A builder of assembly cells needs an electric two-jaw parallel gripper for robots and gantries in halls without compressed air. It picks up machined parts from outside, moves them and sets them down. A part must not fall when the supply fails, even if it settles a little between the fingers. The cells are dry but dusty. Brackets, fingers, cables and sensors already exist, so their interfaces are fixed.

| Need | Target or limit |
|---|---|
| Stroke | 10 mm a jaw |
| Grip force | up to 445 N a jaw, set by a 0 to 5 V signal |
| Part | 4.5 kg, at friction 0.2 and safety factor 4 |
| Fingers | up to 125 mm long |
| Static load on the finger pair | 1394 N pull, 1845 N push |
| Closing time | 1 s at most |
| Duty | 10 cycles a minute |
| Repeatability | 0.05 mm |
| Size without fingers, with connector | 180 x 70 x 145 mm at most |
| Mass | 3 kg at most |
| Supply | 24 V; 2 A peak, 10 W mean |
| Protection | IP50 |
| Volume | 400 a year |
| Manufacturing cost | 1,200 euros at most |

| Interface | Given |
|---|---|
| Base | four M8 threads on 120 x 44 mm |
| Sides | M8 cross bolts 76.2 mm apart, 85 mm above the base; 8 mm dowels 76.2 mm apart, at 66 mm |
| Fingers | two M6 screws a finger, 15 mm apart, in 10 H7 counterbores; finger centres 76.2 mm apart when open |
| Cable | M12, A-coded, eight pins: supply, open and close commands, force signal, two position outputs |
| Sensors, optional | 4 mm round, magnetic |

---

**1. The finger tip sets the loads**

Holding 4.5 kg at friction 0.2 with a factor of 4 takes 4.5 x 9.81 x 4 / 0.2 = 883 N, so 445 N a jaw is enough. The hard case is that force at the tip of a 125 mm finger. The finger's seat lies 25 mm above the jaw's sliding face, so each jaw is tipped by 445 N x 150 mm = 67 N m. The guide has to be long, and friction in it will cost grip.

**2. A wedge moves both jaws**

- Racks and a pinion of 8 mm pitch radius need 2 x 445 N x 8 mm = 7.1 N m, and a brake that holds all of it without supply.
- A horizontal screw with left and right threads would sit in the jaws, where the tipping moment reaches its nuts.
- A central wedge on a vertical screw keeps the jaws in step by its shape and loads the screw mainly along its axis. I take this one.

The wedge's faces lean 30 degrees from vertical, so 10 mm a jaw needs 10 / tan 30 = 17.3 mm of travel. At 45 degrees the travel is only 10 mm. But half of the 1380 N thrust, at friction 0.1, then gives 690 / tan 50.7 = 565 N a jaw before guide friction, against 960 N at 30 degrees. Long fingers lose about a third of that in the guide, which would leave some 375 N: too little.

T-ribs on the wedge run in T-slots in the jaws and drive them both ways. When shut, the wedge's head lies almost wholly below the sliding face. A 10 mm keel under each jaw therefore carries the slot down to it. About 9 mm of rib is still engaged there, at 1180 N / (2 x 3.7 x 9.4 mm) = 17 N/mm². Wedge and jaws are case-hardened 16MnCr5, ground where they fit.

**3. The screw locks, but needs a brake behind it**

A Tr10 x 2 thread has a lead angle of 4 degrees and locks down to a friction of 0.07. It gets plain lithium grease, at about 0.1. The PTFE grease of the ramps could let it run back. So could vibration on a robot, and the part would fall: before release the drive must get a brake that closes without current, and must hold a part with the supply cut, under vibration. The model that follows does not have the brake yet; the motor bay has no room for it, so its place, mass and cost are still open.

- Torque: 0.5 N m from the gear motor x 45/20 x 0.97 = 1.09 N m at the screw.
- Thrust: 1.09 N m / (4.5 mm x tan 10 degrees) = about 1380 N.
- Weakest section: the 6.4 mm relief above the lock nut's thread, at 1380 / 32 = 43 N/mm² plus the nut's clamping. The screw is 42CrMo4.
- Nut: phosphor bronze, 7 turns engaged with the jaws open, about 7 N/mm² on the flanks.

**4. Springs keep the grip alive**

A locked, rigid screw would lose force as soon as the part settles. So the screw's two angular-contact bearings sit in a cup that slides under five disc springs in series. Preload is 250 N and the rate about 1000 N/mm. If the part gives 0.05 mm a jaw, the wedge follows by 0.087 mm. That costs 87 N of the 780 to 960 N of thrust behind a 445 N grip, about a tenth. The discs also take the rotor's energy at contact, estimated at 0.6 J. A chloroprene spider between wheel and screw softens the start of the stall.

**5. The motor stands beside the screw**

Below the screw, a 60 mm gear motor would make the gripper more than 160 mm tall before any coupling; the limit is 145. Beside it, at 32.5 mm, a module 1 pair with 20 and 45 teeth links the two. The bracket's cross holes limit the height. The bay ends at 79.3 mm, 0.8 mm above the motor and 1.5 mm under the holes. A 26 mm coreless motor with a 6.6:1 planetary head fits. Its 1450 rpm gives 644 rpm at the screw, and 8.66 turns take 0.81 s.

**6. The housing is also the guide**

The jaws are 51.8 mm long and slide on the body's top face, inside a track in the top plate. The tipping moment lifts their inner ends with about 67 N m / 34.5 mm = 1.9 kN each. If the 6 mm bridge between the jaw windows takes both, it sees 3.9 kN x 34 mm / 8 / 184 mm³ = about 90 N/mm² at every grip. The plate is therefore 7075-T6, which has more fatigue margin than the body's 6061-T6. The sum leaves out the bridge's sharp inner corners and the anodising, which both cost fatigue strength; the bridge's life has to be worked out before release. Plate and body are hard anodised against wear.

At 400 a year both are milled from stock. A cast body would need a pattern and still have to be milled on all six sides.

**7. Dust and the open windows**

Each jaw overlaps its window by at least 1.1 mm at both ends of travel. I leave out wipers, which would add friction. Two silicone bands seal the plate. The drive bay is closed by a single folded sheet of 1.5 mm 5052 on foam, held by two screws and four tabs. One sheet costs less than five separate covers and has fewer joints.

**8. Eight pins, no encoder**

The controller reads the stall from the motor current, and the force signal sets the limit. It chops the motor at 3.7 A, which should draw about 1.7 A from the supply. The board contacts carry 3 A each, so two leads share each motor tag. A relay shorts the motor when the supply fails. Magnets on the wedge serve the optional sensors. No lead flexes in use. The supply leads make a service loop, so the cover can lie beside the open bay while they are plugged in.

**Making**

- Milled: body, top plate, drive carrier, jaws, wedge.
- Turned: screw, nut, cup, retainer, sleeves, coupling hub; pinion and wheel are then hobbed.
- Laser-cut: cover, then folded in one stroke; magnet holders.
- Cut on steel-rule dies: bands, gaskets, buffers, spider, overlays, rating plate.
- Etched, placed and reflowed: controller board.
- Bought: gear motor, bearings, disc springs, bush, plug, sockets, magnets, keys, circlips, lock nut, dowels, spacers, screws.

**Assembly and service**

1. Fit screw, bearings, cup, discs and retainer in the carrier; add hub, lock nut, motor, pinion and board.
2. Push the drive into the body from below and bolt it. Then fit spider and wheel, because the wheel partly covers the bolt heads.
3. Turn the screw to draw in the wedge with its nut and magnets.
4. Press in the buffers, slide the jaws down the ribs, and add bands and top plate.
5. Plug in the supply leads, slide on the cover, and set the current limit on a load cell.

With the gripper off its mount, two screws free the cover and give access to the board. To change the motor, remove the top plate, jaws, wedge and wheel first, then unbolt and lower the drive.

**Check against the brief**

| Target | Verdict |
|---|---|
| Stroke | 10 mm a jaw, if opening squeezes the rubber buffers by their 0.8 mm; to be tested, with softer buffers if they stop it short |
| Grip force, fingers | to be tested. Estimates at friction 0.1: 790 N on 50 mm fingers, 640 N on 125 mm. At 0.17 it is 450 N on 50 mm, so long fingers would fall short; at such friction the gear motor or the spur pair must give more torque |
| 4.5 kg part | to be tested with the grip force; 445 N a jaw is enough |
| Static loads | to be proof-tested; the pull averages 1394 / 6 = 232 N a plate screw |
| Closing time | 0.81 s at steady speed; opening the brake, starting and slowing down to be tested |
| Duty | 2 x 0.81 = 1.6 s of motion fit the 6 s cycle; the motor's heating is still to be worked out against its 0.15 N m continuous |
| Repeatability | to be tested |
| Size | 159 x 60.2 x 129.5 mm without the brake, with plug, screw head, bands and sleeves; to be checked again once the brake has its place |
| Mass | 2.62 kg estimated, which leaves 0.38 kg for the brake; to be weighed with it |
| Supply | peak 1.7 A estimated for the motor. The outputs may draw the other 0.3 A, so the brake's coil needs a share taken from the motor or the outputs. At 10 cycles a minute the mean holds if motion, coil included, draws under 0.4 x 6 / 1.6 = 1.5 A, less 4.4 / 1.6 = 2.75 times the current drawn at rest. Both to be tested |
| Grip without supply | not met until the brake is in: the screw alone holds only at rest and at friction above 0.07; to be tested under vibration |
| IP50 | to be tested; the jaws have no wipers, and must get them if enough dust enters to disturb the gripper |
| Interfaces | met in size: base M8 on 120 x 44 mm; side holes 76.2 mm apart, M8 at 85 and dowels at 66 mm; M6 15 mm apart in 10 h7 sleeves, centres 76.2 mm apart when fully open; M12 plug; 4.2 mm sensor grooves. The signals, which need the controller's firmware, and the sensors' switching are to be tested |
| Volume | not shown: no process needs a casting or moulding tool, but the machine hours for 400 a year have to be added up |
| Cost | not costed; served by the missing encoder, the single cover and milling from stock, while the brake adds to it |

I accept two trade-offs. The jaw position between the ends is unknown without sensors, and the wall over the motor bay is only 1.5 mm. Grip force depends on the grease; that stays open until 125 mm fingers reach 445 N.

design.py (build123d, millimetres) builds the pieces and their assembly, and ends with product, the parts list, where each made piece names the folder of its shop programs. Its other words: bodies: what moves as one, the first standing still; joins: how the copies of a body hold; joints: a tree, each at 0 in the pose drawn; flexible: thin and springy; stops: copies that meet at the end of a range; loops: pins that close a linkage; couples: gears, screws, belts and cables; cables: drawn only; order: each copy with the way it comes from, and how far; show: about six seconds of the product at work; along: threaded on before the wire is fixed; yearly: how many are made in a year; spec: the ratings, loads, sizes and flows of such a product; drives: what moves each axis; tools: tool points with their payload. Part 1 of 2:

FILE: design.py
"""Electric two-jaw parallel gripper, 20 mm stroke: gear motor, spur pair, soft coupling, sprung self-locking lead screw and wedge."""

import math

from build123d import *


# ---- Body
BODY_L, BODY_W, BODY_H = 140, 60, 102
SHOULDER_ANGLE = 30  # the ends lean in to meet the top plate
SCALLOP_DEPTH, SCALLOP_ANGLE, SCALLOP_Z, SCALLOP_R = 6, 30, 57, 50
FOOT_H, FOOT_R = 4, 3
MOUNT_X, MOUNT_Y, MOUNT_M, MOUNT_DEPTH = 60, 22, 8, 16  # base pattern: 4 x M8 on 120 x 44
MOUNT_SEAT_D, MOUNT_SEAT_DEPTH = 12, 2.5
CROSS_X, CROSS_Z, CROSS_D, CROSS_SEAT_D, CROSS_SEAT_DEPTH = 38.1, 85, 8.4, 15, 8  # side pattern for M8 cap screws
SIDE_PIN_Z, SIDE_PIN_D, SIDE_PIN_DEPTH = 66, 8, 8.5  # for 8 mm dowels, ISO 8734
SENSOR_X, SENSOR_MOUTH, SENSOR_MOUTH_DEPTH = 7.25, 5, 2
SENSOR_Y, SENSOR_D, SENSOR_NECK = 25.9, 4.2, 3  # C-slot for 4 mm round cylinder sensors, which slide in past the screw's head
SIDE_RECESS, END_RECESS = 2.7, 1.9
WINDOW_X, CEILING_Z, WINDOW_R = 46, 53, 2  # drive bay
BAY_X, BAY_W, BAY_TOP, BAY_R = 38, 39, 79.3, 8.5  # pockets for the motor and the leads
RELIEF_D, RELIEF_DEPTH = 39, 6.5  # room for the bearing retainer
PLUG_SLOT_W = 23  # the plug's nut slides up this slot
GUIDE_D = 32  # H7 bore for the wedge
CHANNEL_W, CHANNEL_DEPTH = 25, 10.5  # for the jaws' keels
RIB_SLOT_L, RIB_SLOT_W = 62, 17  # for the wedge's ribs
POCKET_R = 4.5
LEAD_IN = 0.5

# ---- Top plate and red bands
PLATE_L, PLATE_H = 129, 24
PLATE_CHAMFER, PLATE_END_CHAMFER = 4, 2.2
BOLT_X, BOLT_Y, BOLT_M, BOLT_L = 52.7, 24.5, 6, 25
SEAT_W, SEAT_Z = 11, 13
SEAT_MOUTH_W, SEAT_MOUTH_Y = 12, 27.5  # the middle seats open into the sensor grooves
DOWEL_D, DOWEL_L, DOWEL_IN, DOWEL_PRESS, DOWEL_SLIP, DOWEL_ROOM = 4, 12, 7, 0.02, 0.03, 1.5
PLATE_DOWELS = [(26, -21.5), (-26, 21.5)]
TRACK_L, TRACK_W, TRACK_H, TRACK_LEAD_IN = 124.5, 34, 18, 0.8  # the jaws' guide
BAND_T, BAND_W, BAND_PROUD, BAND_R = 3, 4, 0.1, 3
REBATE_H, LAND_X, LAND_Y = 2.5, 58.5, 25.7  # squeezes the band by 17 per cent

# ---- Jaws, drawn open
STROKE = 10  # each jaw
PAD_X, PAD_L, PAD_W, PAD_R, PAD_PROUD, PAD_GAP = 38.1, 25, 16, 3, 1, 0.25
SLEEVE_PITCH, SLEEVE_D, SLEEVE_BORE, SLEEVE_PROUD = 15, 10, 6.4, 2.5  # 10 h7, for the fingers
SPIGOT_D, SPIGOT_L, SPIGOT_PRESS, SPIGOT_SEAT = 8, 2.5, 0.02, 3  # the sleeve's foot in the pad
FINGER_M, FINGER_DEPTH = 6, 10
JAW_SIDE_PLAY, JAW_TOP_PLAY, HEEL_R = 0.08, 0.06, 5
KEEL_W, KEEL_H, KEEL_X, NOSE_X, NOSE_CHAMFER = 24.7, 10, 38, 10.2, 1.5
HEEL_X = TRACK_L / 2 - PAD_GAP  # a shut jaw still covers its window by 1.1
BUFFER_T, BUFFER_L, BUFFER_H, BUFFER_SLOT_L, BUFFER_SQUEEZE = 6, 29, 9, 32, 0.8  # the keels open against rubber
BUFFER_X = KEEL_X - BUFFER_SQUEEZE + BUFFER_T / 2

# ---- Wedge; CORE, HOOK and RAMP lie square to the ramp from the middle of its top face
WEDGE_ANGLE = 30
WEDGE_Z = BODY_H + TRACK_H - 0.5
CORE, HOOK, RAMP = 5, 9, 12.5  # the T-slot stays 1.1 under the plate's bridge
HEAD_H, HEAD_W, NECK_W, RIB_TAPER_L = 17, 16, 8, 2
RAMP_PLAY, SLOT_GAP = 0.04, 0.3
SHANK_L, SHANK_PLAY = 21, 0.08
TIP_ROOM_D, TIP_ROOM_DEPTH = 11, 33
MAGNET_D, MAGNET_L, MAGNET_Y, MAGNET_GLUE = 4, 4, 18, 0.1  # one behind each sensor groove, magnetised along it: 7 to 9 mT at the sensor
HOLDER_FROM, HOLDER_TO, ARM_W, ARM_GAP, HOLDER_R = 8.2, 14, 7, 0.7, 1
ARM_ROOM_H = 5.5
WEDGE_TRAVEL = STROKE / math.tan(math.radians(WEDGE_ANGLE))
RIB_SLOT_DEPTH = BODY_H - (WEDGE_Z - HEAD_H - WEDGE_TRAVEL)  # its floor stops the wedge when the jaws are shut

# ---- Lead screw and nut, Tr10 x 2 to ISO 2904. Its lead angle of 4 degrees locks it down to a friction of 0.07
TR_D, TR_PITCH, TR_ANGLE, TR_CREST_GAP, TR_PLAY = 10, 2, 30, 0.25, 0.05
TR_CHAMFER = 1.5  # trims the threads' ends and leads them in
TR_TIP = round(TR_PITCH / 2 + TR_PLAY - (TR_PITCH / 2 + 2 * TR_CREST_GAP) * math.tan(math.radians(TR_ANGLE / 2)), 2)  # width of the groove's floor
NUT_D, NUT_L, NUT_PLAY, NUT_FLANGE_D, NUT_FLANGE_T = 16, 13, 0.04, 31, 5
NUT_SCREWS = [(x, y) for x in (-6, 6) for y in (-11, 11)]
NUT_Z = WEDGE_Z - HEAD_H - SHANK_L
SCREW_TOP, SCREW_BOTTOM, RUNOUT_Z = 53.5, -37.2, 12  # from the collar's seat
COLLAR_D, COLLAR_T, RUNOUT_D, RUNOUT_L = 13, 1.5, 7.3, 4
HUB_BORE, HUB_PLAY, TAIL_D, TAIL_PLAY, SHORT = 8, 0.02, 6, 0.03, 0.2  # SHORT: a seat ends so far inside what is clamped on it
LOCK_PITCH, LOCK_AF, LOCK_H, LOCK_RELIEF_D, LOCK_RELIEF_W = 1, 13, 4, 6.4, 1.6
SCREW_ANGLE = WEDGE_TRAVEL / TR_PITCH * 360

# ---- Bearings and spring pack. A grip lifts screw, bearings and cup by up to 1.8 against the discs, 1000 N a millimetre
BEARING_BORE, BEARING_D, BEARING_W, INNER_RING_D, OUTER_RING_BORE = 10, 22, 6, 14, 19
DISCS, DISC_D, DISC_BORE, DISC_T, DISC_FREE, DISC_FITTED = 5, 25, 12.2, 1.25, 1.95, 1.9  # in series, preloaded to 250 N
CUP_D, CUP_PLAY, CUP_LIP = 25.5, 0.05, 2
RETAINER_D, RETAINER_T, RETAINER_PCD, RETAINER_BORE = 38, 4, 32, 11
PILOT_H, PILOT_PLAY = 1, 0.1  # the retainer's pilot is faced to give the preload
SCREW_Z = CEILING_Z - PILOT_H - DISCS * DISC_FITTED - CUP_LIP

# ---- Carrier
TRUNK_LEFT, TRUNK_RIGHT, TRUNK_W, TRUNK_R = -22, 18, 36, 3
FLANGE_W, FLANGE_T, SHOULDER_T, COUPLING_ROOM_D = 54, 8, 2, 33
CARRIER_BOLTS = [(x, y) for x in (-12.5, 12.5) for y in (-22.5, 22.5)]
CARRIER_DOWELS = [(0, -23), (0, 23)]
CARRIER_M, CARRIER_BOLT_L = 5, 16
SHELF_T, MOTOR_SEAT_T, MOTOR_SEAT_D = 6, 3, 27

# ---- Gear motor and spur pair
MODULE, PINION_TEETH, WHEEL_TEETH, FACE_W, BACKLASH = 1, 20, 45, 6, 0.06
SHAFT_X = MODULE * (PINION_TEETH + WHEEL_TEETH) / 2
MOTOR_Z, MOTOR_D, MOTOR_GEARS, MOTOR_CAN_L = 18.5, 26, 18, 42
MOTOR_SHAFT, MOTOR_SHAFT_L, MOTOR_JOURNAL = 6, 15.2, 8  # the shaft's end is made to order, with shoulder, keyway and groove
MOTOR_BOSS, MOTOR_BOSS_H, MOTOR_BOSS_PLAY, MOTOR_RING, MOTOR_THREAD_DEPTH = 13, 2.5, 0.05, 20, 4
MOTOR_TAG_X, MOTOR_TAG_Z, MOTOR_TAG_L = 3, 56, 4.5
MOTOR_THREADS = [(MOTOR_RING / 2 * math.cos(math.radians(a)), MOTOR_RING / 2 * math.sin(math.radians(a))) for a in (60, 120, 240, 300, 0, 180)]
MOTOR_HOLES = MOTOR_THREADS[:4]  # a head at 180 degrees would lie over the wheel
GEAR_Z, PINION_W, PINION_PLAY = 7, 8, 0.02
PINION_Z = GEAR_Z + FACE_W - PINION_W
BUSH_D, BUSH_L, BUSH_PRESS, BUSH_FLANGE_D, BUSH_FLANGE_T, BUSH_END_PLAY = 10, 10, 0.03, 14, 2, 0.1  # 10 r7 in H7
CLIP_T, CLIP_GROOVE_D, CLIP_GROOVE_W = 0.7, 5.7, 0.8  # DIN 471
KEY_W, KEY_L, KEY_SUNK, KEYWAY_DEPTH = 2, 6, 1.2, 1  # parallel keys to DIN 6885, in pinion and hub

# ---- Soft coupling: three rubber arms carry the torque each way, squeezed by a tenth at a stall; they have room to swell
COUPLING_D, CLAWS, CLAW_D, CLAW_BORE, CLAW_ANGLE, CLAW_H, CLAW_R = 30, 3, 29.5, 20, 24, 6.5, 1
SPIDER_T, SPIDER_ROOM, SPIDER_BORE, SPIDER_GAP, HUB_T, HUB_NOSE_D = 6, 7, 15.6, 0.2, 4, 13.5
HUB_Z = GEAR_Z + FACE_W + SPIDER_ROOM
HUB_L = SCREW_Z - 2 * BEARING_W - HUB_Z

# ---- Cover
COVER_T, COVER_R, COVER_Z, COVER_GAP = 1.5, 1.5, 1.2, 0.3
SIDE_COVER_L, SIDE_COVER_TOP, SIDE_COVER_R, PIN_WINDOW_D = 102, 74.3, 16, 9
END_COVER_W, END_COVER_TOP, END_COVER_R, COVER_SCREW_Z = 29, 70, 10, 65
OVERLAY_T = 1
LABEL_W, LABEL_H, LABEL_Z, LABEL_T = 27, 55, 33, 0.25
TAB_X, TAB_W, TAB_H, TAB_SLOT_D, TAB_SLOT_L, TAB_SLOT_DEPTH = 22, 16, 3, 12, 22, 3.7  # the side panels tuck behind lips of the body
GASKET_T, FLOOR_GASKET_T, GASKET_W, GASKET_MARGIN = 1.5, 2, 4, 0.5  # very soft polyurethane foam, 5 kPa, squeezed by a third
GASKET_REBATE, GASKET_REBATE_TOP, GASKET_REBATE_R = 0.8, 58.5, 8.5
END_PLAY = 0.1
COVER_X, COVER_Y = BODY_L / 2 - END_RECESS + END_PLAY + COVER_T, BODY_W / 2 - OVERLAY_T  # outer faces
TAB_SLOT_Z = SIDE_COVER_TOP + COVER_GAP + TAB_SLOT_DEPTH - TAB_SLOT_D / 2
BEND_TOP = COVER_Z + COVER_T + COVER_R

# ---- Panel plug: M12 x 1, A-coded, 8 pins, IEC 61076-2-101
PLUG_Z, PLUG_M, PLUG_L, PLUG_BORE, PLUG_DEPTH = 47.5, 12, 18, 10, 9
PLUG_AF, PLUG_FLANGE_D, PLUG_SEAT_T, PLUG_HEX_T, PLUG_CONE_T, PLUG_COLLAR_D, PLUG_COLLAR_T = 19, 20.5, 1.5, 3, 2, 15, 1.5
PLUG_THREAD, PLUG_TAIL, PLUG_CUPS, PLUG_NUT_T, PLUG_HOLE = 16, 10, 4, 2.8, 16.25
PLUG_PIN_D = 0.8
PLUG_PINS = [(2.75 * math.cos(math.radians(a)), 2.75 * math.sin(math.radians(a))) for a in (64, 116, 167, 219, 270, 321, 13)] + [(0, 0)]  # the key lies between 1 and 2
ORING_BORE, ORING_CORD, ORING_GROOVE, ORING_GROOVE_W = 16, 1, 0.8, 1.2

# ---- Controller board; its x runs toward the front and its y up
BOARD_L, BOARD_H, BOARD_T, BOARD_R, BOARD_Z, BOARD_HOLE = 54, 48, 1.6, 2, 28, 3.2
BOARD_HOLES = [(x, y) for x in (-14.5, 14.5) for y in (-7, 20)]
NOTCH_Y, NOTCH_W, NOTCH_DEPTH = 5, 6, 4  # for the motor leads
SPACER_L, SPACER_STUD, SPACER_AF, SPACER_DEPTH = 6, 6, 5.5, 4.5
SOCKET_PITCH, SOCKET_W, SOCKET_H, SOCKET_END, SOCKET_WALL, SOCKET_FLOOR, MATED_H = 2.5, 5.75, 7, 2.45, 0.8, 2, 9.8  # JST XH
SOCKET_PIN, SOCKET_PIN_L, SOCKET_HOLE, SOCKET_OFF = 0.64, 3.4, 1, -0.5
SUPPLY_SOCKET, SUPPLY_WAYS, MOTOR_SOCKET, MOTOR_WAYS = (0, -19), 8, (16.5, 11), 4
LEAD_D = 1.2

# ---- Metric threads: pitch, tap drill, clearance hole, socket key
THREADS = {3: (0.5, 2.5, 3.4, 2.5), 5: (0.8, 4.2, 5.5, 4), 6: (1, 5, 6.6, 5), 8: (1.25, 6.8, 9, 6)}
CAP_HEAD_D = {3: 5.5, 5: 8.5, 6: 10}
BOLT_DEPTH, CARRIER_BOLT_DEPTH, SMALL_DEPTH = 14, 10, 7  # full thread under M6, M5 and M3 screws

UP, DOWN = (Align.CENTER, Align.CENTER, Align.MIN), (Align.CENTER, Align.CENTER, Align.MAX)
BOLTS = [(x, y) for x in (-BOLT_X, 0, BOLT_X) for y in (-BOLT_Y, BOLT_Y)]
SENSORS = [(x, y) for x in (-SENSOR_X, SENSOR_X) for y in (-SENSOR_Y, SENSOR_Y)]
MOUNTS = [(x, y) for x in (-MOUNT_X, MOUNT_X) for y in (-MOUNT_Y, MOUNT_Y)]
RETAINER_SCREWS = [(x * RETAINER_PCD / 8**0.5, y * RETAINER_PCD / 8**0.5) for x in (-1, 1) for y in (-1, 1)]
MAGNETS = [(x, y) for x in (-SENSOR_X, SENSOR_X) for y in (-MAGNET_Y, MAGNET_Y)]
CARRIER_H = CEILING_Z - MOTOR_Z + MOTOR_SEAT_T
CUP_SEAT = CEILING_Z - SCREW_Z + 2 * BEARING_W
RELIEF_Z = HUB_Z - SHORT - SCREW_Z  # from the collar's seat, as the next three
KEY_Z = (RELIEF_Z + LOCK_RELIEF_W + SHORT - 2 * BEARING_W) / 2
TAIL_Z = GEAR_Z - BUSH_FLANGE_T + BUSH_L + BUSH_END_PLAY - SCREW_Z
CLIP_Z = GEAR_Z - BUSH_FLANGE_T - CLIP_GROOVE_W - SCREW_Z


def tan(degrees):
    return math.tan(math.radians(degrees))


def polar(radius, degrees):
    return radius * math.cos(math.radians(degrees)), radius * math.sin(math.radians(degrees))


# ---------------------------------------------------------------- features that several pieces share


def turned(*points):
    """A solid of revolution about z through (radius, z) points."""
    with BuildPart() as solid:
        with BuildSketch(Plane.XZ):
            with BuildLine():
                Polyline(*points, close=True)
            make_face()
        revolve(axis=Axis.Z)
    return solid.part


def drilled_depth(m, depth):
    return depth + 3 * THREADS[m][0]


def tapped_hole(m, depth):
    """A blind thread that runs down from z = 0, with its tap drill."""
    core, floor = THREADS[m][1] / 2, -drilled_depth(m, depth)
    return turned((0, 0), (m / 2, 0), (m / 2, -depth), (core, -depth), (core, floor), (0, floor - core * tan(20)))


def bore(d, depth, lead=LEAD_IN, point=False):
    """A bore that runs down from z = 0, with its lead-in; a reamed one ends in the drill's point."""
    return turned((0, 0), (d / 2 + lead, 0), (d / 2, -lead), (d / 2, -depth), (0, -depth - point * d / 2 * tan(20)))


def plan(length):
    """Body or top plate from above, with the four corner flats."""
    x = BODY_L / 2 - SCALLOP_DEPTH / math.sin(math.radians(SCALLOP_ANGLE))
    y = BODY_W / 2 - (length / 2 - x) * tan(SCALLOP_ANGLE)
    half = [(x, -BODY_W / 2), (length / 2, -y), (length / 2, y), (x, BODY_W / 2)]
    with BuildSketch() as sketch:
        Polygon(*half, *[(-a, -b) for a, b in half], align=None)
    return sketch.sketch


def tongue(width, bottom, top, radius):
    """A panel with two round upper corners."""
    with BuildSketch() as sketch:
        with Locations((0, bottom)):
            Rectangle(width, top - bottom, align=(Align.CENTER, Align.MIN))
        fillet(sketch.vertices().group_by(Axis.Y)[-1], radius)
    return sketch.sketch


def sensor_grooves():
    with BuildSketch() as sketch:
        with Locations(*SENSORS):
            Circle(SENSOR_D / 2)
        with GridLocations(2 * SENSOR_X, BODY_W, 2, 2):
            Rectangle(SENSOR_MOUTH, 2 * SENSOR_MOUTH_DEPTH)
            Rectangle(SENSOR_NECK, BODY_W - 2 * SENSOR_Y)
    return sketch.sketch


def arm_rooms():
    """Where the arms of the magnet holders run."""
    with BuildSketch() as sketch:
        with GridLocations(2 * SENSOR_X, 0, 2, 1):
            SlotCenterToCenter(2 * MAGNET_Y, ARM_W + 2 * ARM_GAP, rotation=90)
    return sketch.sketch


def shaft_keyway(d):
    """On +x of a shaft along z, about z = 0."""
    with BuildPart() as keyway:
        with BuildSketch(Plane.YZ.offset(d / 2 - KEY_SUNK)):
            SlotOverall(KEY_L, KEY_W, rotation=90)
        extrude(amount=KEY_W)
    return keyway.part


def ramp_x(distance, drop):
    """x of the slanted face at this distance from the wedge's origin, so far under the wedge's top."""
    return distance / math.cos(math.radians(WEDGE_ANGLE)) + drop * tan(WEDGE_ANGLE)


def ramp_band(near, far):
    """The strip between two slanted faces on the right side, seen from the front."""
    with BuildSketch() as sketch:
        Polygon((ramp_x(near, -2), 2), (ramp_x(near, 30), -30), (ramp_x(far, 30), -30), (ramp_x(far, -2), 2), align=None)
    return sketch.sketch


def thread_groove(floor, mouth, z):
    """One turn of a trapezoidal groove between two radii, whose middle starts on +x at z."""
    pitch_r = (TR_D - TR_PITCH / 2) / 2
    way = math.copysign(1, mouth - floor)
    a, b = ((TR_PITCH / 2 + TR_PLAY) / 2 + way * (r - pitch_r) * tan(TR_ANGLE / 2) for r in (floor, mouth))
    with BuildPart() as groove:
        with BuildLine() as path:
            Helix(TR_PITCH, TR_PITCH, pitch_r, center=(0, 0, z))
        with BuildSketch(Plane.XZ):
            with BuildLine():
                Polyline((floor, z - a), (mouth, z - b), (mouth, z + b), (floor, z + a), close=True)
            make_face()
        sweep(path=path.line, is_frenet=True)
    return groove.part


def gear_outline(teeth):
    """Involute teeth of 20 degrees, one of them on +x."""
    pitch_r = MODULE * teeth / 2
    base, root, tip = pitch_r * math.cos(math.radians(20)), pitch_r - 1.25 * MODULE, pitch_r + MODULE

    def involute(r):
        roll = math.acos(min(base / r, 1))
        return math.degrees(math.tan(roll) - roll)

    half = math.degrees((math.pi * MODULE / 2 - BACKLASH) / 2 / pitch_r) + involute(pitch_r)
    flank = [(r, half - involute(r)) for r in (root + (tip - root) * k / 5 for k in range(6))]
    step = 360 / teeth
    with BuildSketch() as sketch:
        with BuildLine():
            for at in (step * k for k in range(teeth)):
                Spline(*[polar(r, at - a) for r, a in flank])
                ThreePointArc(polar(tip, at - flank[-1][1]), polar(tip, at), polar(tip, at + flank[-1][1]))
                Spline(*[polar(r, at + a) for r, a in flank[::-1]])
                ThreePointArc(polar(root, at + flank[0][1]), polar(root, at + step / 2), polar(root, at + step - flank[0][1]))
        make_face()
    return sketch.sketch


def claws():
    """The claws of one half of the coupling, the first on +x."""
    with BuildSketch() as sketch:
        for way in range(0, 360, 360 // CLAWS):
            Polygon((0, 0), polar(COUPLING_D, way - CLAW_ANGLE / 2), polar(COUPLING_D, way + CLAW_ANGLE / 2), align=None)
        Circle(CLAW_BORE / 2, mode=Mode.SUBTRACT)
        Circle(CLAW_D / 2, mode=Mode.INTERSECT)
        fillet(sketch.vertices(), CLAW_R)
    return sketch.sketch


# ---------------------------------------------------------------- housing


def feet():
    with BuildSketch() as sketch:
        Rectangle(BODY_L, BODY_W)
        Rectangle(SIDE_COVER_L + 2 * COVER_GAP, BODY_W, mode=Mode.SUBTRACT)
        Rectangle(BODY_L, END_COVER_W + 2 * COVER_GAP, mode=Mode.SUBTRACT)
        fillet(sketch.vertices().sort_by_distance((0, 0))[:4], FOOT_R)
    return sketch.sketch


def bays():
    with BuildSketch() as sketch:
        with Locations((BAY_X, 0)):
            Rectangle(BAY_W, BAY_W)
        fillet(sketch.vertices().group_by(Axis.X)[0], BAY_R)
        with Locations((BAY_X, 0)):
            Rectangle(BAY_W, BAY_W, align=(Align.MIN, Align.CENTER), mode=Mode.SUBTRACT)
            Circle(BAY_W / 2)
        mirror(about=Plane.YZ)
    return sketch.sketch


def channel():
    """For the keels; the cross slot at each end holds a buffer by its ears."""
    with BuildSketch() as sketch:
        Rectangle(2 * BUFFER_X, CHANNEL_W)
        with GridLocations(2 * BUFFER_X, 0, 2, 1):
            SlotOverall(BUFFER_SLOT_L, BUFFER_T, rotation=90)
    return sketch.sketch


def side_recess():
    return tongue(SIDE_COVER_L + 2 * COVER_GAP, 0, SIDE_COVER_TOP + COVER_GAP, SIDE_COVER_R + COVER_GAP)


def gasket_rebate():
    return tongue(SIDE_COVER_L + 2 * COVER_GAP, 0, GASKET_REBATE_TOP, GASKET_REBATE_R)


def end_recess():
    return tongue(END_COVER_W + 2 * COVER_GAP, 0, END_COVER_TOP + COVER_GAP, END_COVER_R + COVER_GAP)


def scallops():
    """The four corner cuts: a flat that runs out on a radius above the foot."""
    across = Vector(*polar(1, 90 - SCALLOP_ANGLE))
    plane = Plane(origin=(BODY_L / 2, BODY_W / 2, 0), x_dir=across, z_dir=across.cross(Vector(0, 0, 1)))
    with BuildPart() as cuts:
        with BuildSketch(plane):
            with Locations((SCALLOP_R - SCALLOP_DEPTH, SCALLOP_Z)):
                Circle(SCALLOP_R)
                Rectangle(2 * SCALLOP_R, BODY_H, align=(Align.CENTER, Align.MIN))
            Rectangle(4 * SCALLOP_DEPTH, 3 * BODY_H, mode=Mode.INTERSECT)
        extrude(amount=2.5 * SCALLOP_DEPTH, both=True)
        mirror(about=Plane.XZ)
        mirror(about=Plane.YZ)
    return cuts.part


def make_body():
    sides = [Plane(origin=(0, s * BODY_W / 2, 0), x_dir=(-s, 0, 0), z_dir=(0, s, 0)) for s in (-1, 1)]
    ends = [Plane(origin=(s * BODY_L / 2, 0, 0), x_dir=(0, s, 0), z_dir=(s, 0, 0)) for s in (-1, 1)]
    top, ceiling, base = Plane.XY.offset(BODY_H), Plane((0, 0, CEILING_Z), (1, 0, 0), (0, 0, -1)), Plane((0, 0, 0), (1, 0, 0), (0, 0, -1))
    shoulder_z = BODY_H - (BODY_L - PLATE_L) / 2 / tan(SHOULDER_ANGLE)
    with BuildPart() as body:
        with BuildSketch(Plane.XZ) as front:
            half = [(BODY_L / 2, FOOT_H), (BODY_L / 2, shoulder_z), (PLATE_L / 2, BODY_H)]
            Polygon(*half, *[(-x, z) for x, z in half[::-1]], align=None)
            add(tongue(2 * WINDOW_X, 0, CEILING_Z, WINDOW_R), mode=Mode.SUBTRACT)
        extrude(amount=BODY_W / 2, both=True)
        extrude(feet(), amount=FOOT_H, dir=(0, 0, 1))
        add(scallops(), mode=Mode.SUBTRACT)

        # recesses for the cover, and the side mounting pattern
        for side in sides:
            with BuildSketch(side):
                add(side_recess())
            extrude(amount=-SIDE_RECESS, mode=Mode.SUBTRACT)
            with BuildSketch(side):
                add(gasket_rebate())
            extrude(amount=-SIDE_RECESS - GASKET_REBATE, mode=Mode.SUBTRACT)
            with BuildSketch(side.offset(-OVERLAY_T)), Locations((-TAB_X, TAB_SLOT_Z), (TAB_X, TAB_SLOT_Z)):
                SlotOverall(TAB_SLOT_L, TAB_SLOT_D)
            extrude(amount=OVERLAY_T - SIDE_RECESS, mode=Mode.SUBTRACT)
            with Locations(side), Locations((-CROSS_X, CROSS_Z), (CROSS_X, CROSS_Z)):
                CounterBoreHole(CROSS_D / 2, CROSS_SEAT_D / 2, CROSS_SEAT_DEPTH, BODY_W)
            with Locations(side.offset(-SIDE_RECESS)), Locations((-CROSS_X, SIDE_PIN_Z), (CROSS_X, SIDE_PIN_Z)):
                add(bore(SIDE_PIN_D, SIDE_PIN_DEPTH - SIDE_RECESS), mode=Mode.SUBTRACT)
        for end in ends:
            with BuildSketch(end):
                add(end_recess())
            extrude(amount=-END_RECESS, mode=Mode.SUBTRACT)
            with Locations(end.offset(-END_RECESS)), Locations((0, COVER_SCREW_Z)):
                add(tapped_hole(3, SMALL_DEPTH), mode=Mode.SUBTRACT)
        with BuildSketch(ends[0]):
            with Locations((0, PLUG_Z)):
                Circle(PLUG_SLOT_W / 2)
                Rectangle(PLUG_SLOT_W, PLUG_Z, align=(Align.CENTER, Align.MAX))
        extrude(amount=BAY_X + BAY_W / 4 - BODY_L / 2, mode=Mode.SUBTRACT)

        # from below: base threads, bays, seat of the drive
        with Locations(base), Locations(*MOUNTS):
            add(bore(MOUNT_SEAT_D, MOUNT_SEAT_DEPTH, 0.3), mode=Mode.SUBTRACT)
            add(tapped_hole(MOUNT_M, MOUNT_SEAT_DEPTH + MOUNT_DEPTH), mode=Mode.SUBTRACT)
        extrude(bays(), amount=BAY_TOP, dir=(0, 0, 1), mode=Mode.SUBTRACT)
        with Locations(ceiling):
            Cylinder(RELIEF_D / 2, RELIEF_DEPTH, align=DOWN, mode=Mode.SUBTRACT)
            with Locations(*CARRIER_BOLTS):
                add(tapped_hole(CARRIER_M, CARRIER_BOLT_DEPTH), mode=Mode.SUBTRACT)
            with Locations(*CARRIER_DOWELS):
                add(bore(DOWEL_D - DOWEL_PRESS, DOWEL_IN + DOWEL_ROOM, 0.3, point=True), mode=Mode.SUBTRACT)

        # from above: the wedge's guide, room for keels, ribs and magnets, sensor grooves
        with BuildSketch(top):
            add(channel())
        extrude(amount=-CHANNEL_DEPTH, mode=Mode.SUBTRACT)
        with BuildSketch(Plane.YZ), Locations((0, BODY_H)):
            Rectangle(CHANNEL_W + 2 * LEAD_IN, 2 * LEAD_IN)
            chamfer(vertices().group_by(Axis.Y)[0], LEAD_IN)
        extrude(amount=BUFFER_X, both=True, mode=Mode.SUBTRACT)
        with BuildSketch(top):
            add(arm_rooms())
        extrude(amount=-RIB_SLOT_DEPTH - ARM_GAP, mode=Mode.SUBTRACT)
        with BuildSketch(top):
            RectangleRounded(RIB_SLOT_L, RIB_SLOT_W, POCKET_R)
        extrude(amount=-RIB_SLOT_DEPTH, mode=Mode.SUBTRACT)
        with BuildSketch(top):
            add(sensor_grooves())
        extrude(amount=SIDE_COVER_TOP - BODY_H, mode=Mode.SUBTRACT)
        with Locations(top):
            add(bore(GUIDE_D, BODY_H - CEILING_Z), mode=Mode.SUBTRACT)
            with Locations(*BOLTS):
                add(tapped_hole(BOLT_M, BOLT_DEPTH), mode=Mode.SUBTRACT)
            with Locations(*PLATE_DOWELS):
                add(bore(DOWEL_D - DOWEL_PRESS, DOWEL_IN + DOWEL_ROOM, 0.3, point=True), mode=Mode.SUBTRACT)
    return body.part


def jaw_windows():
    with BuildSketch() as sketch:
        with GridLocations(2 * PAD_X - STROKE, 0, 2, 1):
            RectangleRounded(PAD_L + STROKE + 2 * PAD_GAP, PAD_W + 2 * PAD_GAP, PAD_R + PAD_GAP)
    return sketch.sketch


def screw_seats():
    with BuildSketch() as sketch:
        with Locations(*[(x, y + math.copysign(SEAT_W / 2, y)) for x, y in BOLTS]):
            SlotCenterToCenter(SEAT_W, SEAT_W, rotation=90)
        with GridLocations(0, 2 * SEAT_MOUTH_Y + SEAT_MOUTH_W, 1, 2):
            SlotCenterToCenter(SEAT_MOUTH_W, SEAT_MOUTH_W, rotation=90)
    return sketch.sketch


def plate_land():
    """What stands on the body; the red bands lie round it."""
    with BuildSketch() as sketch:
        Rectangle(2 * LAND_X, 2 * LAND_Y)
        Rectangle(2 * SENSOR_X, BODY_W)
        add(sensor_grooves(), mode=Mode.SUBTRACT)
    return sketch.sketch


def make_top_plate():
    under = Plane((0, 0, 0), (1, 0, 0), (0, 0, -1))
    with BuildPart() as plate:
        Box(PLATE_L, BODY_W, PLATE_H, align=UP)
        chamfer(plate.edges().filter_by(Axis.X).group_by(Axis.Z)[-1], PLATE_CHAMFER)
        with BuildSketch(Plane.XZ):
            x = PLATE_L / 2
            Polygon((x, PLATE_H - PLATE_END_CHAMFER), (x, PLATE_H), (x - PLATE_END_CHAMFER * tan(SHOULDER_ANGLE), PLATE_H), align=None)
            mirror(about=Plane.YZ)
        extrude(amount=BODY_W, both=True, mode=Mode.SUBTRACT)
        extrude(plan(PLATE_L), amount=PLATE_H, mode=Mode.INTERSECT)
        extrude(sensor_grooves(), amount=PLATE_H, dir=(0, 0, 1), mode=Mode.SUBTRACT)
        with BuildSketch():
            Rectangle(BODY_L, 2 * BODY_W)
            add(plate_land(), mode=Mode.SUBTRACT)
        extrude(amount=REBATE_H, mode=Mode.SUBTRACT)
        with BuildSketch():
            RectangleRounded(TRACK_L, TRACK_W, POCKET_R)
        extrude(amount=TRACK_H, mode=Mode.SUBTRACT)
        with BuildSketch():
            RectangleRounded(TRACK_L + 2 * TRACK_LEAD_IN, TRACK_W + 2 * TRACK_LEAD_IN, POCKET_R + TRACK_LEAD_IN)
        extrude(amount=TRACK_LEAD_IN, taper=45, mode=Mode.SUBTRACT)
        extrude(arm_rooms(), amount=ARM_ROOM_H, dir=(0, 0, 1), mode=Mode.SUBTRACT)
        extrude(jaw_windows(), amount=PLATE_H, mode=Mode.SUBTRACT)
        with BuildSketch(Plane.XY.offset(SEAT_Z)):
            add(screw_seats())
        extrude(amount=PLATE_H, mode=Mode.SUBTRACT)
        with Locations(*BOLTS):
            Hole(THREADS[BOLT_M][2] / 2)
        with Locations(under), Locations(*[(x, -y) for x, y in PLATE_DOWELS]):
            add(bore(DOWEL_D + DOWEL_SLIP, DOWEL_L - DOWEL_IN + DOWEL_ROOM, 0.3, point=True), mode=Mode.SUBTRACT)
    return plate.part


def band_outline():
    with BuildSketch() as sketch:
        add(plan(PLATE_L))
        offset(amount=BAND_PROUD, kind=Kind.INTERSECTION)
        RectangleRounded(TRACK_L + 2 * BAND_PROUD, BODY_W - 2 * BAND_W, BAND_R, mode=Mode.SUBTRACT)
        with Locations((SENSOR_X + SENSOR_MOUTH / 2, 0)):
            Rectangle(PLATE_L, 2 * BODY_W, align=(Align.MIN, Align.CENTER), mode=Mode.INTERSECT)
        with Locations(*BOLTS):
            Circle(THREADS[BOLT_M][2] / 2, mode=Mode.SUBTRACT)
    return sketch.sketch


def make_red_band():
    """Dust gasket round one half of the top plate, drawn at its free thickness."""
    with BuildPart() as band:
        extrude(band_outline(), amount=BAND_T, dir=(0, 0, 1))
    return band.part


def side_panel(with_tabs):
    with BuildSketch() as sketch:
        add(tongue(SIDE_COVER_L, BEND_TOP, SIDE_COVER_TOP, SIDE_COVER_R))
        if with_tabs:
            with Locations((-TAB_X, SIDE_COVER_TOP), (TAB_X, SIDE_COVER_TOP)):
                Trapezoid(TAB_W, TAB_H, 60, align=(Align.CENTER, Align.MIN))
        with Locations((-CROSS_X, SIDE_PIN_Z), (CROSS_X, SIDE_PIN_Z)):
            Circle(PIN_WINDOW_D / 2, mode=Mode.SUBTRACT)
    return sketch.sketch


def end_panel(with_plug):
    with BuildSketch() as sketch:
        add(tongue(END_COVER_W, BEND_TOP, END_COVER_TOP, END_COVER_R))
        with Locations((0, COVER_SCREW_Z)):
            Circle(THREADS[3][2] / 2, mode=Mode.SUBTRACT)
        if with_plug:
            with Locations((0, PLUG_Z)):
                Circle(PLUG_HOLE / 2, mode=Mode.SUBTRACT)
    return sketch.sketch


def cover_floor(x, y):
    """The cross between the feet, with arms that reach to x and y."""
    with BuildSketch() as sketch:
        Rectangle(SIDE_COVER_L, 2 * y)
        Rectangle(2 * x, END_COVER_W)
        fillet(sketch.vertices().sort_by_distance((0, 0))[:4], FOOT_R + COVER_GAP)
    return sketch.sketch


def make_cover():
    """One sheet, folded up between the feet into two side and two end panels."""
    outer = COVER_R + COVER_T
    with BuildPart() as cover:
        with BuildSketch(Plane.XY.offset(COVER_Z)):
            add(cover_floor(COVER_X - outer, COVER_Y - outer))
        extrude(amount=COVER_T)
        panels = [(0, COVER_Y, SIDE_COVER_L, side_panel(True)), (180, COVER_Y, SIDE_COVER_L, side_panel(True)),
                  (90, COVER_X, END_COVER_W, end_panel(False)), (270, COVER_X, END_COVER_W, end_panel(True))]
        for turn, reach, width, panel in panels:
            with BuildSketch(Plane.YZ.rotated((0, 0, turn))):
                with Locations((outer - reach, BEND_TOP)):
                    Circle(outer)
                    Circle(COVER_R, mode=Mode.SUBTRACT)
                    Rectangle(outer, outer, align=(Align.MAX, Align.MAX), mode=Mode.INTERSECT)
            extrude(amount=width / 2, both=True)
            with BuildSketch(Plane.XZ.rotated((0, 0, turn)).offset(reach)):
                add(panel)
            extrude(amount=-COVER_T)
    return cover.part


def make_overlay():
    """Self-adhesive face of a side panel."""
    with BuildPart() as overlay:
        extrude(side_panel(False), amount=OVERLAY_T)
    return overlay.part


def make_label():
    """Self-adhesive rating plate on the end panel opposite the plug."""
    with BuildPart() as label:
        with BuildSketch():
            RectangleRounded(LABEL_W, LABEL_H, 1)
        extrude(amount=LABEL_T)
    return label.part


def gasket_outline():
    width, top = 2 * (WINDOW_X + GASKET_MARGIN), CEILING_Z + GASKET_MARGIN
    with BuildSketch() as sketch:
        add(tongue(width + 2 * GASKET_W, FOOT_H, top + GASKET_W, WINDOW_R + GASKET_W))
        add(tongue(width, 0, top, WINDOW_R), mode=Mode.SUBTRACT)
    return sketch.sketch


def make_cover_gasket():
    """Self-adhesive foam round the drive bay, drawn at its free thickness"""
    with BuildPart() as gasket:
        extrude(gasket_outline(), amount=GASKET_T)
    return gasket.part


def make_floor_gasket():
    """Self-adhesive foam between the cover's floor and one leg of the body, drawn at its free thickness"""
    with BuildPart() as gasket:
        with BuildSketch():
            add(cover_floor(COVER_X - COVER_T, COVER_Y - COVER_T))
            with Locations((WINDOW_X + GASKET_MARGIN, 0)):
                Rectangle(BODY_L, BODY_W, align=(Align.MIN, Align.CENTER), mode=Mode.INTERSECT)
        extrude(amount=FLOOR_GASKET_T, dir=(0, 0, 1))
    return gasket.part


# ---------------------------------------------------------------- jaws and wedge


def jaw_plan():
    with BuildSketch() as sketch:
        with Locations((NOSE_X - PAD_X, 0)):
            Rectangle(HEEL_X - NOSE_X, TRACK_W - JAW_SIDE_PLAY, align=(Align.MIN, Align.CENTER))
        fillet(sketch.vertices().group_by(Axis.X)[-1], HEEL_R)
    return sketch.sketch


def make_jaw():
    """Origin under the middle of the pad, on the sliding face. The slanted T-slot takes a rib of the wedge."""
    slant = Plane((-PAD_X, 0, WEDGE_Z - BODY_H), (1, 0, 0), (0, -1, 0))
    pad_top = PLATE_H + PAD_PROUD
    with BuildPart() as jaw:
        extrude(jaw_plan(), amount=TRACK_H - JAW_TOP_PLAY)
        chamfer(jaw.edges().group_by(Axis.Z)[-1].sort_by(Axis.X)[0], NOSE_CHAMFER)
        with BuildSketch(Plane.YZ):
            Rectangle(TRACK_W - JAW_SIDE_PLAY, TRACK_H - JAW_TOP_PLAY, align=(Align.CENTER, Align.MIN))
            chamfer(vertices().group_by(Axis.Y)[-1], LEAD_IN)
        extrude(amount=PAD_X, both=True, mode=Mode.INTERSECT)
        with Locations((NOSE_X - PAD_X, 0)):
            Box(KEEL_X - NOSE_X, KEEL_W, KEEL_H, align=(Align.MIN, Align.CENTER, Align.MAX))
        chamfer(jaw.edges().group_by(Axis.Z)[0], LEAD_IN)
        with BuildSketch():
            RectangleRounded(PAD_L, PAD_W, PAD_R)
        extrude(amount=pad_top)
        for near, far, width in ((-RAMP, CORE + SLOT_GAP, 2 * TRACK_W), (0, HOOK, NECK_W + 2 * SLOT_GAP),
                                 (HOOK - RAMP_PLAY, RAMP + RAMP_PLAY, HEAD_W + 2 * SLOT_GAP)):
            with BuildSketch(slant):
                add(ramp_band(near, far))
            extrude(amount=width / 2, both=True, mode=Mode.SUBTRACT)
        with Locations((-SLEEVE_PITCH / 2, 0, pad_top), (SLEEVE_PITCH / 2, 0, pad_top)):
            add(bore(SPIGOT_D, SPIGOT_SEAT, 0.3), mode=Mode.SUBTRACT)  # H7
            add(tapped_hole(FINGER_M, SPIGOT_SEAT + FINGER_DEPTH), mode=Mode.SUBTRACT)
    return jaw.part


def make_buffer():
    """Nitrile rubber, 90 Shore A, drawn at its free thickness"""
    with BuildPart() as buffer:
        Box(BUFFER_L, BUFFER_H, BUFFER_T, align=UP)
    return buffer.part


def make_sleeve():
    """Origin on the shoulder that lies on the pad."""
    with BuildPart() as sleeve:
        Cylinder(SLEEVE_D / 2, SLEEVE_PROUD, align=UP)
        Cylinder((SPIGOT_D + SPIGOT_PRESS) / 2, SPIGOT_L, align=DOWN)
        rims = sleeve.edges().filter_by(GeomType.CIRCLE).group_by(Axis.Z)
        chamfer(rims[0] + rims[-1], 0.3)
        Hole(SLEEVE_BORE / 2)
    return sleeve.part


def wedge_head():
    """From the front; the ribs' tips taper to lead them into the jaws."""
    half = [(ramp_x(RAMP, HEAD_H), -HEAD_H), (ramp_x(RAMP, RIB_TAPER_L), -RIB_TAPER_L), (ramp_x(RAMP - LEAD_IN, 0), 0)]
    with BuildSketch() as sketch:
        Polygon(*half, *[(-x, z) for x, z in half[::-1]], align=None)
    return sketch.sketch


def rib_groove():
    """Behind the right rib, drawn on past both ends of the head."""
    top, bottom = -2 * RIB_TAPER_L, 2 * HEAD_H
    corners = [(CORE, top), (CORE, bottom), (HOOK, bottom), (HOOK, RIB_TAPER_L), (HOOK + 3 * LEAD_IN, top)]
    with BuildSketch() as sketch:
        Polygon(*[(ramp_x(distance, drop), -drop) for distance, drop in corners], align=None)
    return sketch.sketch


def make_wedge():
    """Origin in the middle of the top face; two T-ribs on a round shank"""
    shank_r = (GUIDE_D - SHANK_PLAY) / 2
    base = Plane((0, 0, -HEAD_H - SHANK_L), (1, 0, 0), (0, 0, -1))
    with BuildPart() as wedge:
        with BuildSketch(Plane.XZ):
            add(wedge_head())
        extrude(amount=HEAD_W / 2, both=True)
        for way in (-1, 1):
            with BuildSketch(Plane.XZ.offset(way * NECK_W / 2)):
                add(rib_groove())
                mirror(about=Plane.YZ)
            extrude(amount=way * HEAD_W, mode=Mode.SUBTRACT)
        with Locations((0, 0, -HEAD_H)):
            Cylinder(shank_r, SHANK_L, align=DOWN)
        chamfer(wedge.edges().group_by(Axis.Z)[0], LEAD_IN)
        with Locations(base):
            add(bore(NUT_D, NUT_L + 1), mode=Mode.SUBTRACT)
            add(bore(TIP_ROOM_D, TIP_ROOM_DEPTH, point=True), mode=Mode.SUBTRACT)
            with Locations(*NUT_SCREWS):
                Hole(THREADS[3][2] / 2, SHANK_L)
    return wedge.part


def holder_outline():
    with BuildSketch() as sketch:
        with Locations((0, (HOLDER_FROM + HOLDER_TO) / 2)):
            Rectangle(2 * SENSOR_X, HOLDER_TO - HOLDER_FROM)
        with Locations((-SENSOR_X, 0), (SENSOR_X, 0)):
            add(tongue(ARM_W, HOLDER_FROM, MAGNET_Y + ARM_W / 2, ARM_W / 2 - 0.5))
        fillet(sketch.vertices().filter_by_position(Axis.Y, HOLDER_TO - 1, HOLDER_TO + 1), HOLDER_R)
        fillet([sketch.vertices().group_by(Axis.Y)[0].sort_by(Axis.X)[k] for k in (0, -1)], HOLDER_R)
    return sketch.sketch


def make_holder():
    """Carries two magnets clear of the wedge's steel; two of the nut's screws hold it on the shank"""
    with BuildPart() as holder:
        extrude(holder_outline(), amount=MAGNET_L, dir=(0, 0, 1))
        with Locations(*[(x, y) for x, y in NUT_SCREWS if y > 0]):
            Hole(THREADS[3][2] / 2)
        with Locations(*[(x, y) for x, y in MAGNETS if y > 0]):
            Hole((MAGNET_D + MAGNET_GLUE) / 2)
    return holder.part


# ---------------------------------------------------------------- drive


def make_lead_nut():
    """Origin on the flange's seat."""
    minor, spigot = (TR_D - TR_PITCH) / 2, (NUT_D - NUT_PLAY) / 2
    first = SCREW_TOP + SCREW_Z - NUT_Z + TR_PITCH / 2  # its grooves take the screw's crests
    with BuildPart() as nut:
        add(turned((minor, TR_CHAMFER - NUT_FLANGE_T), (minor + TR_CHAMFER, -NUT_FLANGE_T),
                   (NUT_FLANGE_D / 2 - LEAD_IN, -NUT_FLANGE_T), (NUT_FLANGE_D / 2, LEAD_IN - NUT_FLANGE_T), (NUT_FLANGE_D / 2, 0),
                   (spigot, 0), (spigot, NUT_L - LEAD_IN), (spigot - LEAD_IN, NUT_L), (minor + TR_CHAMFER, NUT_L), (minor, NUT_L - TR_CHAMFER)))
        groove = thread_groove(TR_D / 2 + TR_CREST_GAP, minor - 0.2, first)
        for k in range(int((first + NUT_FLANGE_T) / TR_PITCH) + 3):
            with Locations((0, 0, -k * TR_PITCH)):
                add(groove, mode=Mode.SUBTRACT)
        with Locations(*NUT_SCREWS):
            Hole(3 / 2)
    return nut.part


def screw_profile():
    """(radius, z) from the tip down to the tail; z = 0 is the collar's seat."""
    crest, seat, hub, lock, tail = TR_D / 2, BEARING_BORE / 2, (HUB_BORE - HUB_PLAY) / 2, HUB_BORE / 2, (TAIL_D - TAIL_PLAY) / 2
    runout, step, relief = RUNOUT_Z + RUNOUT_L, SHORT - 2 * BEARING_W, RELIEF_Z + LOCK_RELIEF_W
    return [(crest - TR_CHAMFER, SCREW_TOP), (crest, SCREW_TOP - TR_CHAMFER),
            (crest, runout + crest - RUNOUT_D / 2), (RUNOUT_D / 2, runout), (RUNOUT_D / 2, RUNOUT_Z), (crest, RUNOUT_Z), (crest, COLLAR_T),
            (COLLAR_D / 2, COLLAR_T), (COLLAR_D / 2, 0), (seat, 0), (seat, step + LEAD_IN), (seat - LEAD_IN, step), (hub, step),
            (hub, relief), (LOCK_RELIEF_D / 2, relief), (LOCK_RELIEF_D / 2, RELIEF_Z), (lock, RELIEF_Z),
            (lock, TAIL_Z + LEAD_IN), (lock - LEAD_IN, TAIL_Z), (tail, TAIL_Z),
            (tail, CLIP_Z + CLIP_GROOVE_W), (CLIP_GROOVE_D / 2, CLIP_Z + CLIP_GROOVE_W), (CLIP_GROOVE_D / 2, CLIP_Z), (tail, CLIP_Z),
            (tail, SCREW_BOTTOM + 0.3), (tail - 0.3, SCREW_BOTTOM)]


def make_lead_screw():
    with BuildPart() as screw:
        add(turned((0, SCREW_TOP), *screw_profile(), (0, SCREW_BOTTOM)))
        groove = thread_groove((TR_D - TR_PITCH) / 2 - TR_CREST_GAP, TR_D / 2 + 0.2, SCREW_TOP)
        for k in range(int((SCREW_TOP - RUNOUT_Z) / TR_PITCH) + 1):
            with Locations((0, 0, -k * TR_PITCH)):
                add(groove, mode=Mode.SUBTRACT)
        with Locations((0, 0, KEY_Z)):
            add(shaft_keyway(HUB_BORE), mode=Mode.SUBTRACT)
    return screw.part


def make_cup():
    """Holds both outer rings and slides in the carrier. Origin under the lip, on which the discs stand."""
    depth = 2 * BEARING_W - SHORT
    with BuildPart() as cup:
        with Locations((0, 0, CUP_LIP)):
            Cylinder((CUP_D - CUP_PLAY) / 2, CUP_LIP + depth, align=DOWN)
        chamfer(cup.edges().group_by(Axis.Z)[0], LEAD_IN)
        Hole(OUTER_RING_BORE / 2)
        with Locations(Plane((0, 0, -depth), z_dir=(0, 0, -1))):
            add(bore(BEARING_D, depth, 0.3), mode=Mode.SUBTRACT)  # H7
    return cup.part


def carrier_plan(width):
    with BuildSketch() as sketch:
        with Locations(((TRUNK_LEFT + TRUNK_RIGHT) / 2, 0)):
            RectangleRounded(TRUNK_RIGHT - TRUNK_LEFT, width, TRUNK_R if width > TRUNK_W else 1)
    return sketch.sketch


def shelf_plan():
    with BuildSketch() as sketch:
        add(carrier_plan(TRUNK_W))
        Rectangle(SHAFT_X, TRUNK_W, align=(Align.MIN, Align.CENTER))
        with Locations((SHAFT_X, 0)):
            Circle(TRUNK_W / 2)
    return sketch.sketch


def make_carrier():
    """Holds the screw's bearings and springs, the motor and the board. Origin on its top face, on the screw's axis."""
    under = Plane((0, 0, -CARRIER_H), (1, 0, 0), (0, 0, -1))
    left = Plane((TRUNK_LEFT, 0, BOARD_Z - CEILING_Z), (0, -1, 0), (-1, 0, 0))
    with BuildPart() as carrier:
        with BuildSketch(Plane.XY.offset(-CARRIER_H)):
            add(shelf_plan())
        extrude(amount=CARRIER_H)
        with Locations((TRUNK_RIGHT, 0, SHELF_T - CARRIER_H)):
            Box(2 * SHAFT_X, FLANGE_W, CARRIER_H, align=(Align.MIN, Align.CENTER, Align.MIN), mode=Mode.SUBTRACT)
        extrude(carrier_plan(FLANGE_W), amount=-FLANGE_T)
        add(bore(CUP_D, CUP_SEAT, 0.3), mode=Mode.SUBTRACT)  # H7
        Hole(OUTER_RING_BORE / 2)
        with Locations(*CARRIER_BOLTS):
            Hole(THREADS[CARRIER_M][2] / 2, FLANGE_T)
        with Locations(*CARRIER_DOWELS):
            add(bore(DOWEL_D + DOWEL_SLIP, FLANGE_T, 0.3), mode=Mode.SUBTRACT)
        with Locations(*RETAINER_SCREWS):
            add(tapped_hole(3, SMALL_DEPTH), mode=Mode.SUBTRACT)
        with Locations((SHAFT_X, 0, SHELF_T - CARRIER_H)):
            Hole(MOTOR_SEAT_D / 2, SHELF_T - MOTOR_SEAT_T)
        with Locations((SHAFT_X, 0, MOTOR_SEAT_T - CARRIER_H)):
            add(bore(MOTOR_BOSS + MOTOR_BOSS_PLAY, MOTOR_SEAT_T), mode=Mode.SUBTRACT)
        with Locations(under):
            add(bore(COUPLING_ROOM_D, CARRIER_H - CUP_SEAT - SHOULDER_T, 0.3), mode=Mode.SUBTRACT)
            with Locations(*[(SHAFT_X + x, y) for x, y in MOTOR_HOLES]):
                Hole(THREADS[3][2] / 2, MOTOR_SEAT_T)
        with Locations(left), Locations(*BOARD_HOLES):
            add(tapped_hole(3, SMALL_DEPTH), mode=Mode.SUBTRACT)
    return carrier.part


def make_retainer():
    """The discs bear against its pilot. Origin on the face that lies on the carrier."""
    with BuildPart() as retainer:
        Cylinder(RETAINER_D / 2, RETAINER_T, align=UP)
        chamfer(retainer.edges().group_by(Axis.Z)[0], 0.3)
        Cylinder((CUP_D - PILOT_PLAY) / 2, PILOT_H, align=DOWN)
        Hole(RETAINER_BORE / 2)
        with Locations(*RETAINER_SCREWS):
            Hole(THREADS[3][2] / 2)
    return retainer.part


def make_pinion():
    with BuildPart() as pinion:
        extrude(gear_outline(PINION_TEETH), amount=PINION_W, dir=(0, 0, 1))
        with Locations((0, 0, PINION_W)):
            add(bore(MOTOR_SHAFT + PINION_PLAY, PINION_W, 0.3), mode=Mode.SUBTRACT)
        Box(MOTOR_SHAFT / 2 + KEYWAY_DEPTH, KEY_W, PINION_W, align=(Align.MIN, Align.CENTER, Align.MIN), mode=Mode.SUBTRACT)
    return pinion.part


def make_wheel():
    """Spur wheel, whose claws are the coupling's driving half."""
    with BuildPart() as wheel:
        extrude(gear_outline(WHEEL_TEETH), amount=FACE_W, dir=(0, 0, 1))
        with BuildSketch(Plane.XY.offset(FACE_W)):
            add(claws(), rotation=180 / CLAWS)
        extrude(amount=CLAW_H)
        with Locations(Plane(origin=(0, 0, 0), z_dir=(0, 0, -1))):
            add(bore(BUSH_D, FACE_W), mode=Mode.SUBTRACT)  # H7
    return wheel.part

def make_hub():
    """The coupling's driven half. It is keyed to the screw, and the lock nut clamps it against the inner rings."""
    with BuildPart() as hub:
        Cylinder(COUPLING_D / 2, HUB_T, align=UP)
        chamfer(hub.edges().group_by(Axis.Z)[-1], LEAD_IN)
        Cylinder(HUB_NOSE_D / 2, HUB_L, align=UP)
        extrude(claws(), amount=CLAW_H, dir=(0, 0, -1))
        with Locations((0, 0, HUB_L)):
            add(bore(HUB_BORE, HUB_L, 0.3), mode=Mode.SUBTRACT)  # H7
        Box(HUB_BORE / 2 + KEYWAY_DEPTH, KEY_W, HUB_L, align=(Align.MIN, Align.CENTER, Align.MIN), mode=Mode.SUBTRACT)
    return hub.part


def spider_outline():
    with BuildSketch() as sketch:
        Circle(COUPLING_D / 2)
        for way in range(0, 360, 180 // CLAWS):
            Polygon((0, 0), polar(COUPLING_D, way - CLAW_ANGLE / 2), polar(COUPLING_D, way + CLAW_ANGLE / 2), align=None, mode=Mode.SUBTRACT)
        Circle(CLAW_BORE / 2 - SPIDER_GAP)
        fillet(sketch.vertices(), CLAW_R / 2)
        Circle(SPIDER_BORE / 2, mode=Mode.SUBTRACT)
    return sketch.sketch


def make_spider():
    """Chloroprene, 80 Shore A."""
    with BuildPart() as spider:
        extrude(spider_outline(), amount=SPIDER_T, dir=(0, 0, 1))
    return spider.part


def board_outline():
    with BuildSketch() as sketch:
        RectangleRounded(BOARD_L, BOARD_H, BOARD_R)
        with Locations((BOARD_L / 2, NOTCH_Y)):
            RectangleRounded(2 * NOTCH_DEPTH, NOTCH_W, 1, mode=Mode.SUBTRACT)
    return sketch.sketch


def socket_pins(ways):
    return [((k - (ways - 1) / 2) * SOCKET_PITCH, 0) for k in range(ways)]


def make_board():
    with BuildPart() as board:
        extrude(board_outline(), amount=BOARD_T)
        with Locations(*BOARD_HOLES):
            Hole(BOARD_HOLE / 2)
        for place, ways in ((SUPPLY_SOCKET, SUPPLY_WAYS), (MOTOR_SOCKET, MOTOR_WAYS)):
            with Locations(place), Locations(*socket_pins(ways)):
                Hole(SOCKET_HOLE / 2)
    return board.part


# ---------------------------------------------------------------- bought parts


def make_motor():
    """Origin on the gearhead's face, on the shaft, which points down."""
    r, back = MOTOR_D / 2, MOTOR_GEARS + MOTOR_CAN_L
    with BuildPart() as motor:
        add(turned((0, 0), (r - 0.3, 0), (r, 0.3), (r, MOTOR_GEARS - 0.3), (r - 0.3, MOTOR_GEARS), (r, MOTOR_GEARS + 0.3), (r, back - 1), (r - 1, back), (0, back)))
        with Locations((-MOTOR_TAG_X, -r, MOTOR_TAG_Z), (MOTOR_TAG_X, -r, MOTOR_TAG_Z)):
            Box(3, 2 * MOTOR_TAG_L, 0.5, align=UP)
        Cylinder(MOTOR_BOSS / 2, MOTOR_BOSS_H, align=DOWN)
        Cylinder(MOTOR_JOURNAL / 2 + 0.03, MOTOR_GEARS, mode=Mode.SUBTRACT)
        with Locations(*MOTOR_THREADS):
            Cylinder(3 / 2, MOTOR_THREAD_DEPTH, align=UP, mode=Mode.SUBTRACT)
    return motor.part


def make_motor_shaft():
    r, journal, inside = MOTOR_SHAFT / 2, MOTOR_JOURNAL / 2, MOTOR_GEARS / 2 - 0.1
    clip, shoulder = PINION_Z - MOTOR_Z, PINION_Z + PINION_W - MOTOR_Z
    with BuildPart() as shaft:
        add(turned((0, -MOTOR_SHAFT_L), (r - 0.3, -MOTOR_SHAFT_L), (r, 0.3 - MOTOR_SHAFT_L), (r, clip - CLIP_GROOVE_W), (CLIP_GROOVE_D / 2, clip - CLIP_GROOVE_W),
                   (CLIP_GROOVE_D / 2, clip), (r, clip), (r, shoulder), (journal, shoulder), (journal, inside), (0, inside)))
        with Locations((0, 0, clip + PINION_W / 2)):
            add(shaft_keyway(MOTOR_SHAFT), mode=Mode.SUBTRACT)
    return shaft.part


def make_key():
    with BuildPart() as key:
        with BuildSketch(Plane.YZ):
            SlotOverall(KEY_L, KEY_W, rotation=90)
        extrude(amount=KEY_W)
        chamfer(key.edges().group_by(Axis.X)[0] + key.edges().group_by(Axis.X)[-1], 0.2)
    return key.part


def make_disc():
    """Drawn at its free height, about its middle."""
    low, high = -DISC_FREE / 2, DISC_FREE / 2
    return turned((DISC_D / 2, low), (DISC_D / 2, low + DISC_T), (DISC_BORE / 2, high), (DISC_BORE / 2, high - DISC_T))


def ring(bore_d, outer_d, height, edge=0):
    with BuildPart() as part:
        Cylinder(outer_d / 2, height, align=UP)
        if edge:
            chamfer(part.edges().filter_by(GeomType.CIRCLE), edge)
        Hole(bore_d / 2)
    return part.part


def make_inner_ring():
    with BuildPart() as inner:
        add(ring(BEARING_BORE, INNER_RING_D, BEARING_W))
        chamfer(inner.edges().filter_by(GeomType.CIRCLE).sort_by(SortBy.RADIUS)[:2], 0.3)
    return inner.part


def make_outer_ring():
    with BuildPart() as outer:
        add(ring(INNER_RING_D + 0.2, BEARING_D, BEARING_W, 0.3))
        with Locations((0, 0, 0), (0, 0, BEARING_W)):  # the seals lie back from the faces
            Cylinder(OUTER_RING_BORE / 2, 0.6, mode=Mode.SUBTRACT)
    return outer.part


def make_lock_nut():
    with BuildPart() as nut:
        add(ring(HUB_BORE, 1.16 * LOCK_AF, LOCK_H, 0.08 * LOCK_AF))
        with BuildSketch():
            RegularPolygon(LOCK_AF / 2, 6, major_radius=False)
        extrude(amount=LOCK_H, mode=Mode.INTERSECT)
    return nut.part


def make_bush():
    with BuildPart() as bush:
        Cylinder((BUSH_D + BUSH_PRESS) / 2, BUSH_L - BUSH_FLANGE_T, align=DOWN)
        Cylinder(BUSH_FLANGE_D / 2, BUSH_FLANGE_T, align=UP)
        Hole(TAIL_D / 2)
        rims = bush.edges().filter_by(GeomType.CIRCLE).group_by(Axis.Z)
        chamfer(rims[0] + rims[-1], 0.3)
    return bush.part


def make_circlip():
    inner = CLIP_GROOVE_D / 2
    with BuildPart() as clip:
        with BuildSketch():
            with Locations((0, 0.25)):
                Circle(inner + 1.05)
            with Locations((0, -0.6 * inner)):
                Rectangle(6.3, 2 * inner, align=(Align.CENTER, Align.MAX))
            Circle(inner + 2.7, mode=Mode.INTERSECT)
            Circle(inner, mode=Mode.SUBTRACT)
            Rectangle(1.5, 3 * inner, align=(Align.CENTER, Align.MAX), mode=Mode.SUBTRACT)
            with Locations((-1.95, -3.9), (1.95, -3.9)):
                Circle(0.6, mode=Mode.SUBTRACT)
        extrude(amount=CLIP_T)
    return clip.part


def make_magnet():
    with BuildPart() as magnet:
        Cylinder(MAGNET_D / 2, MAGNET_L, align=UP)
        chamfer(magnet.edges().filter_by(GeomType.CIRCLE), 0.2)
    return magnet.part


def make_dowel():
    return turned((0, 0), (DOWEL_D / 2 - 0.17, 0), (DOWEL_D / 2, 0.63), (DOWEL_D / 2, DOWEL_L - 0.3), (DOWEL_D / 2 - 0.3, DOWEL_L), (0, DOWEL_L))


def socket_screw(m, length, head, key, key_depth):
    """head: (radius, z) points from the shank up to the top face."""
    with BuildPart() as screw:
        add(turned((0, -length), (0.39 * m, -length), (m / 2, 0.11 * m - length), *head, (0, head[-1][1])))
        with BuildSketch(Plane.XY.offset(head[-1][1])):
            RegularPolygon(key / 2, 6, major_radius=False)
        extrude(amount=-key_depth, mode=Mode.SUBTRACT)
    return screw.part


def make_cap_screw(m, length):
    r = CAP_HEAD_D[m] / 2
    return socket_screw(m, length, [(m / 2, 0), (r, 0), (r, 0.9 * m), (r - 0.08 * m, m)], THREADS[m][3], 0.55 * m)
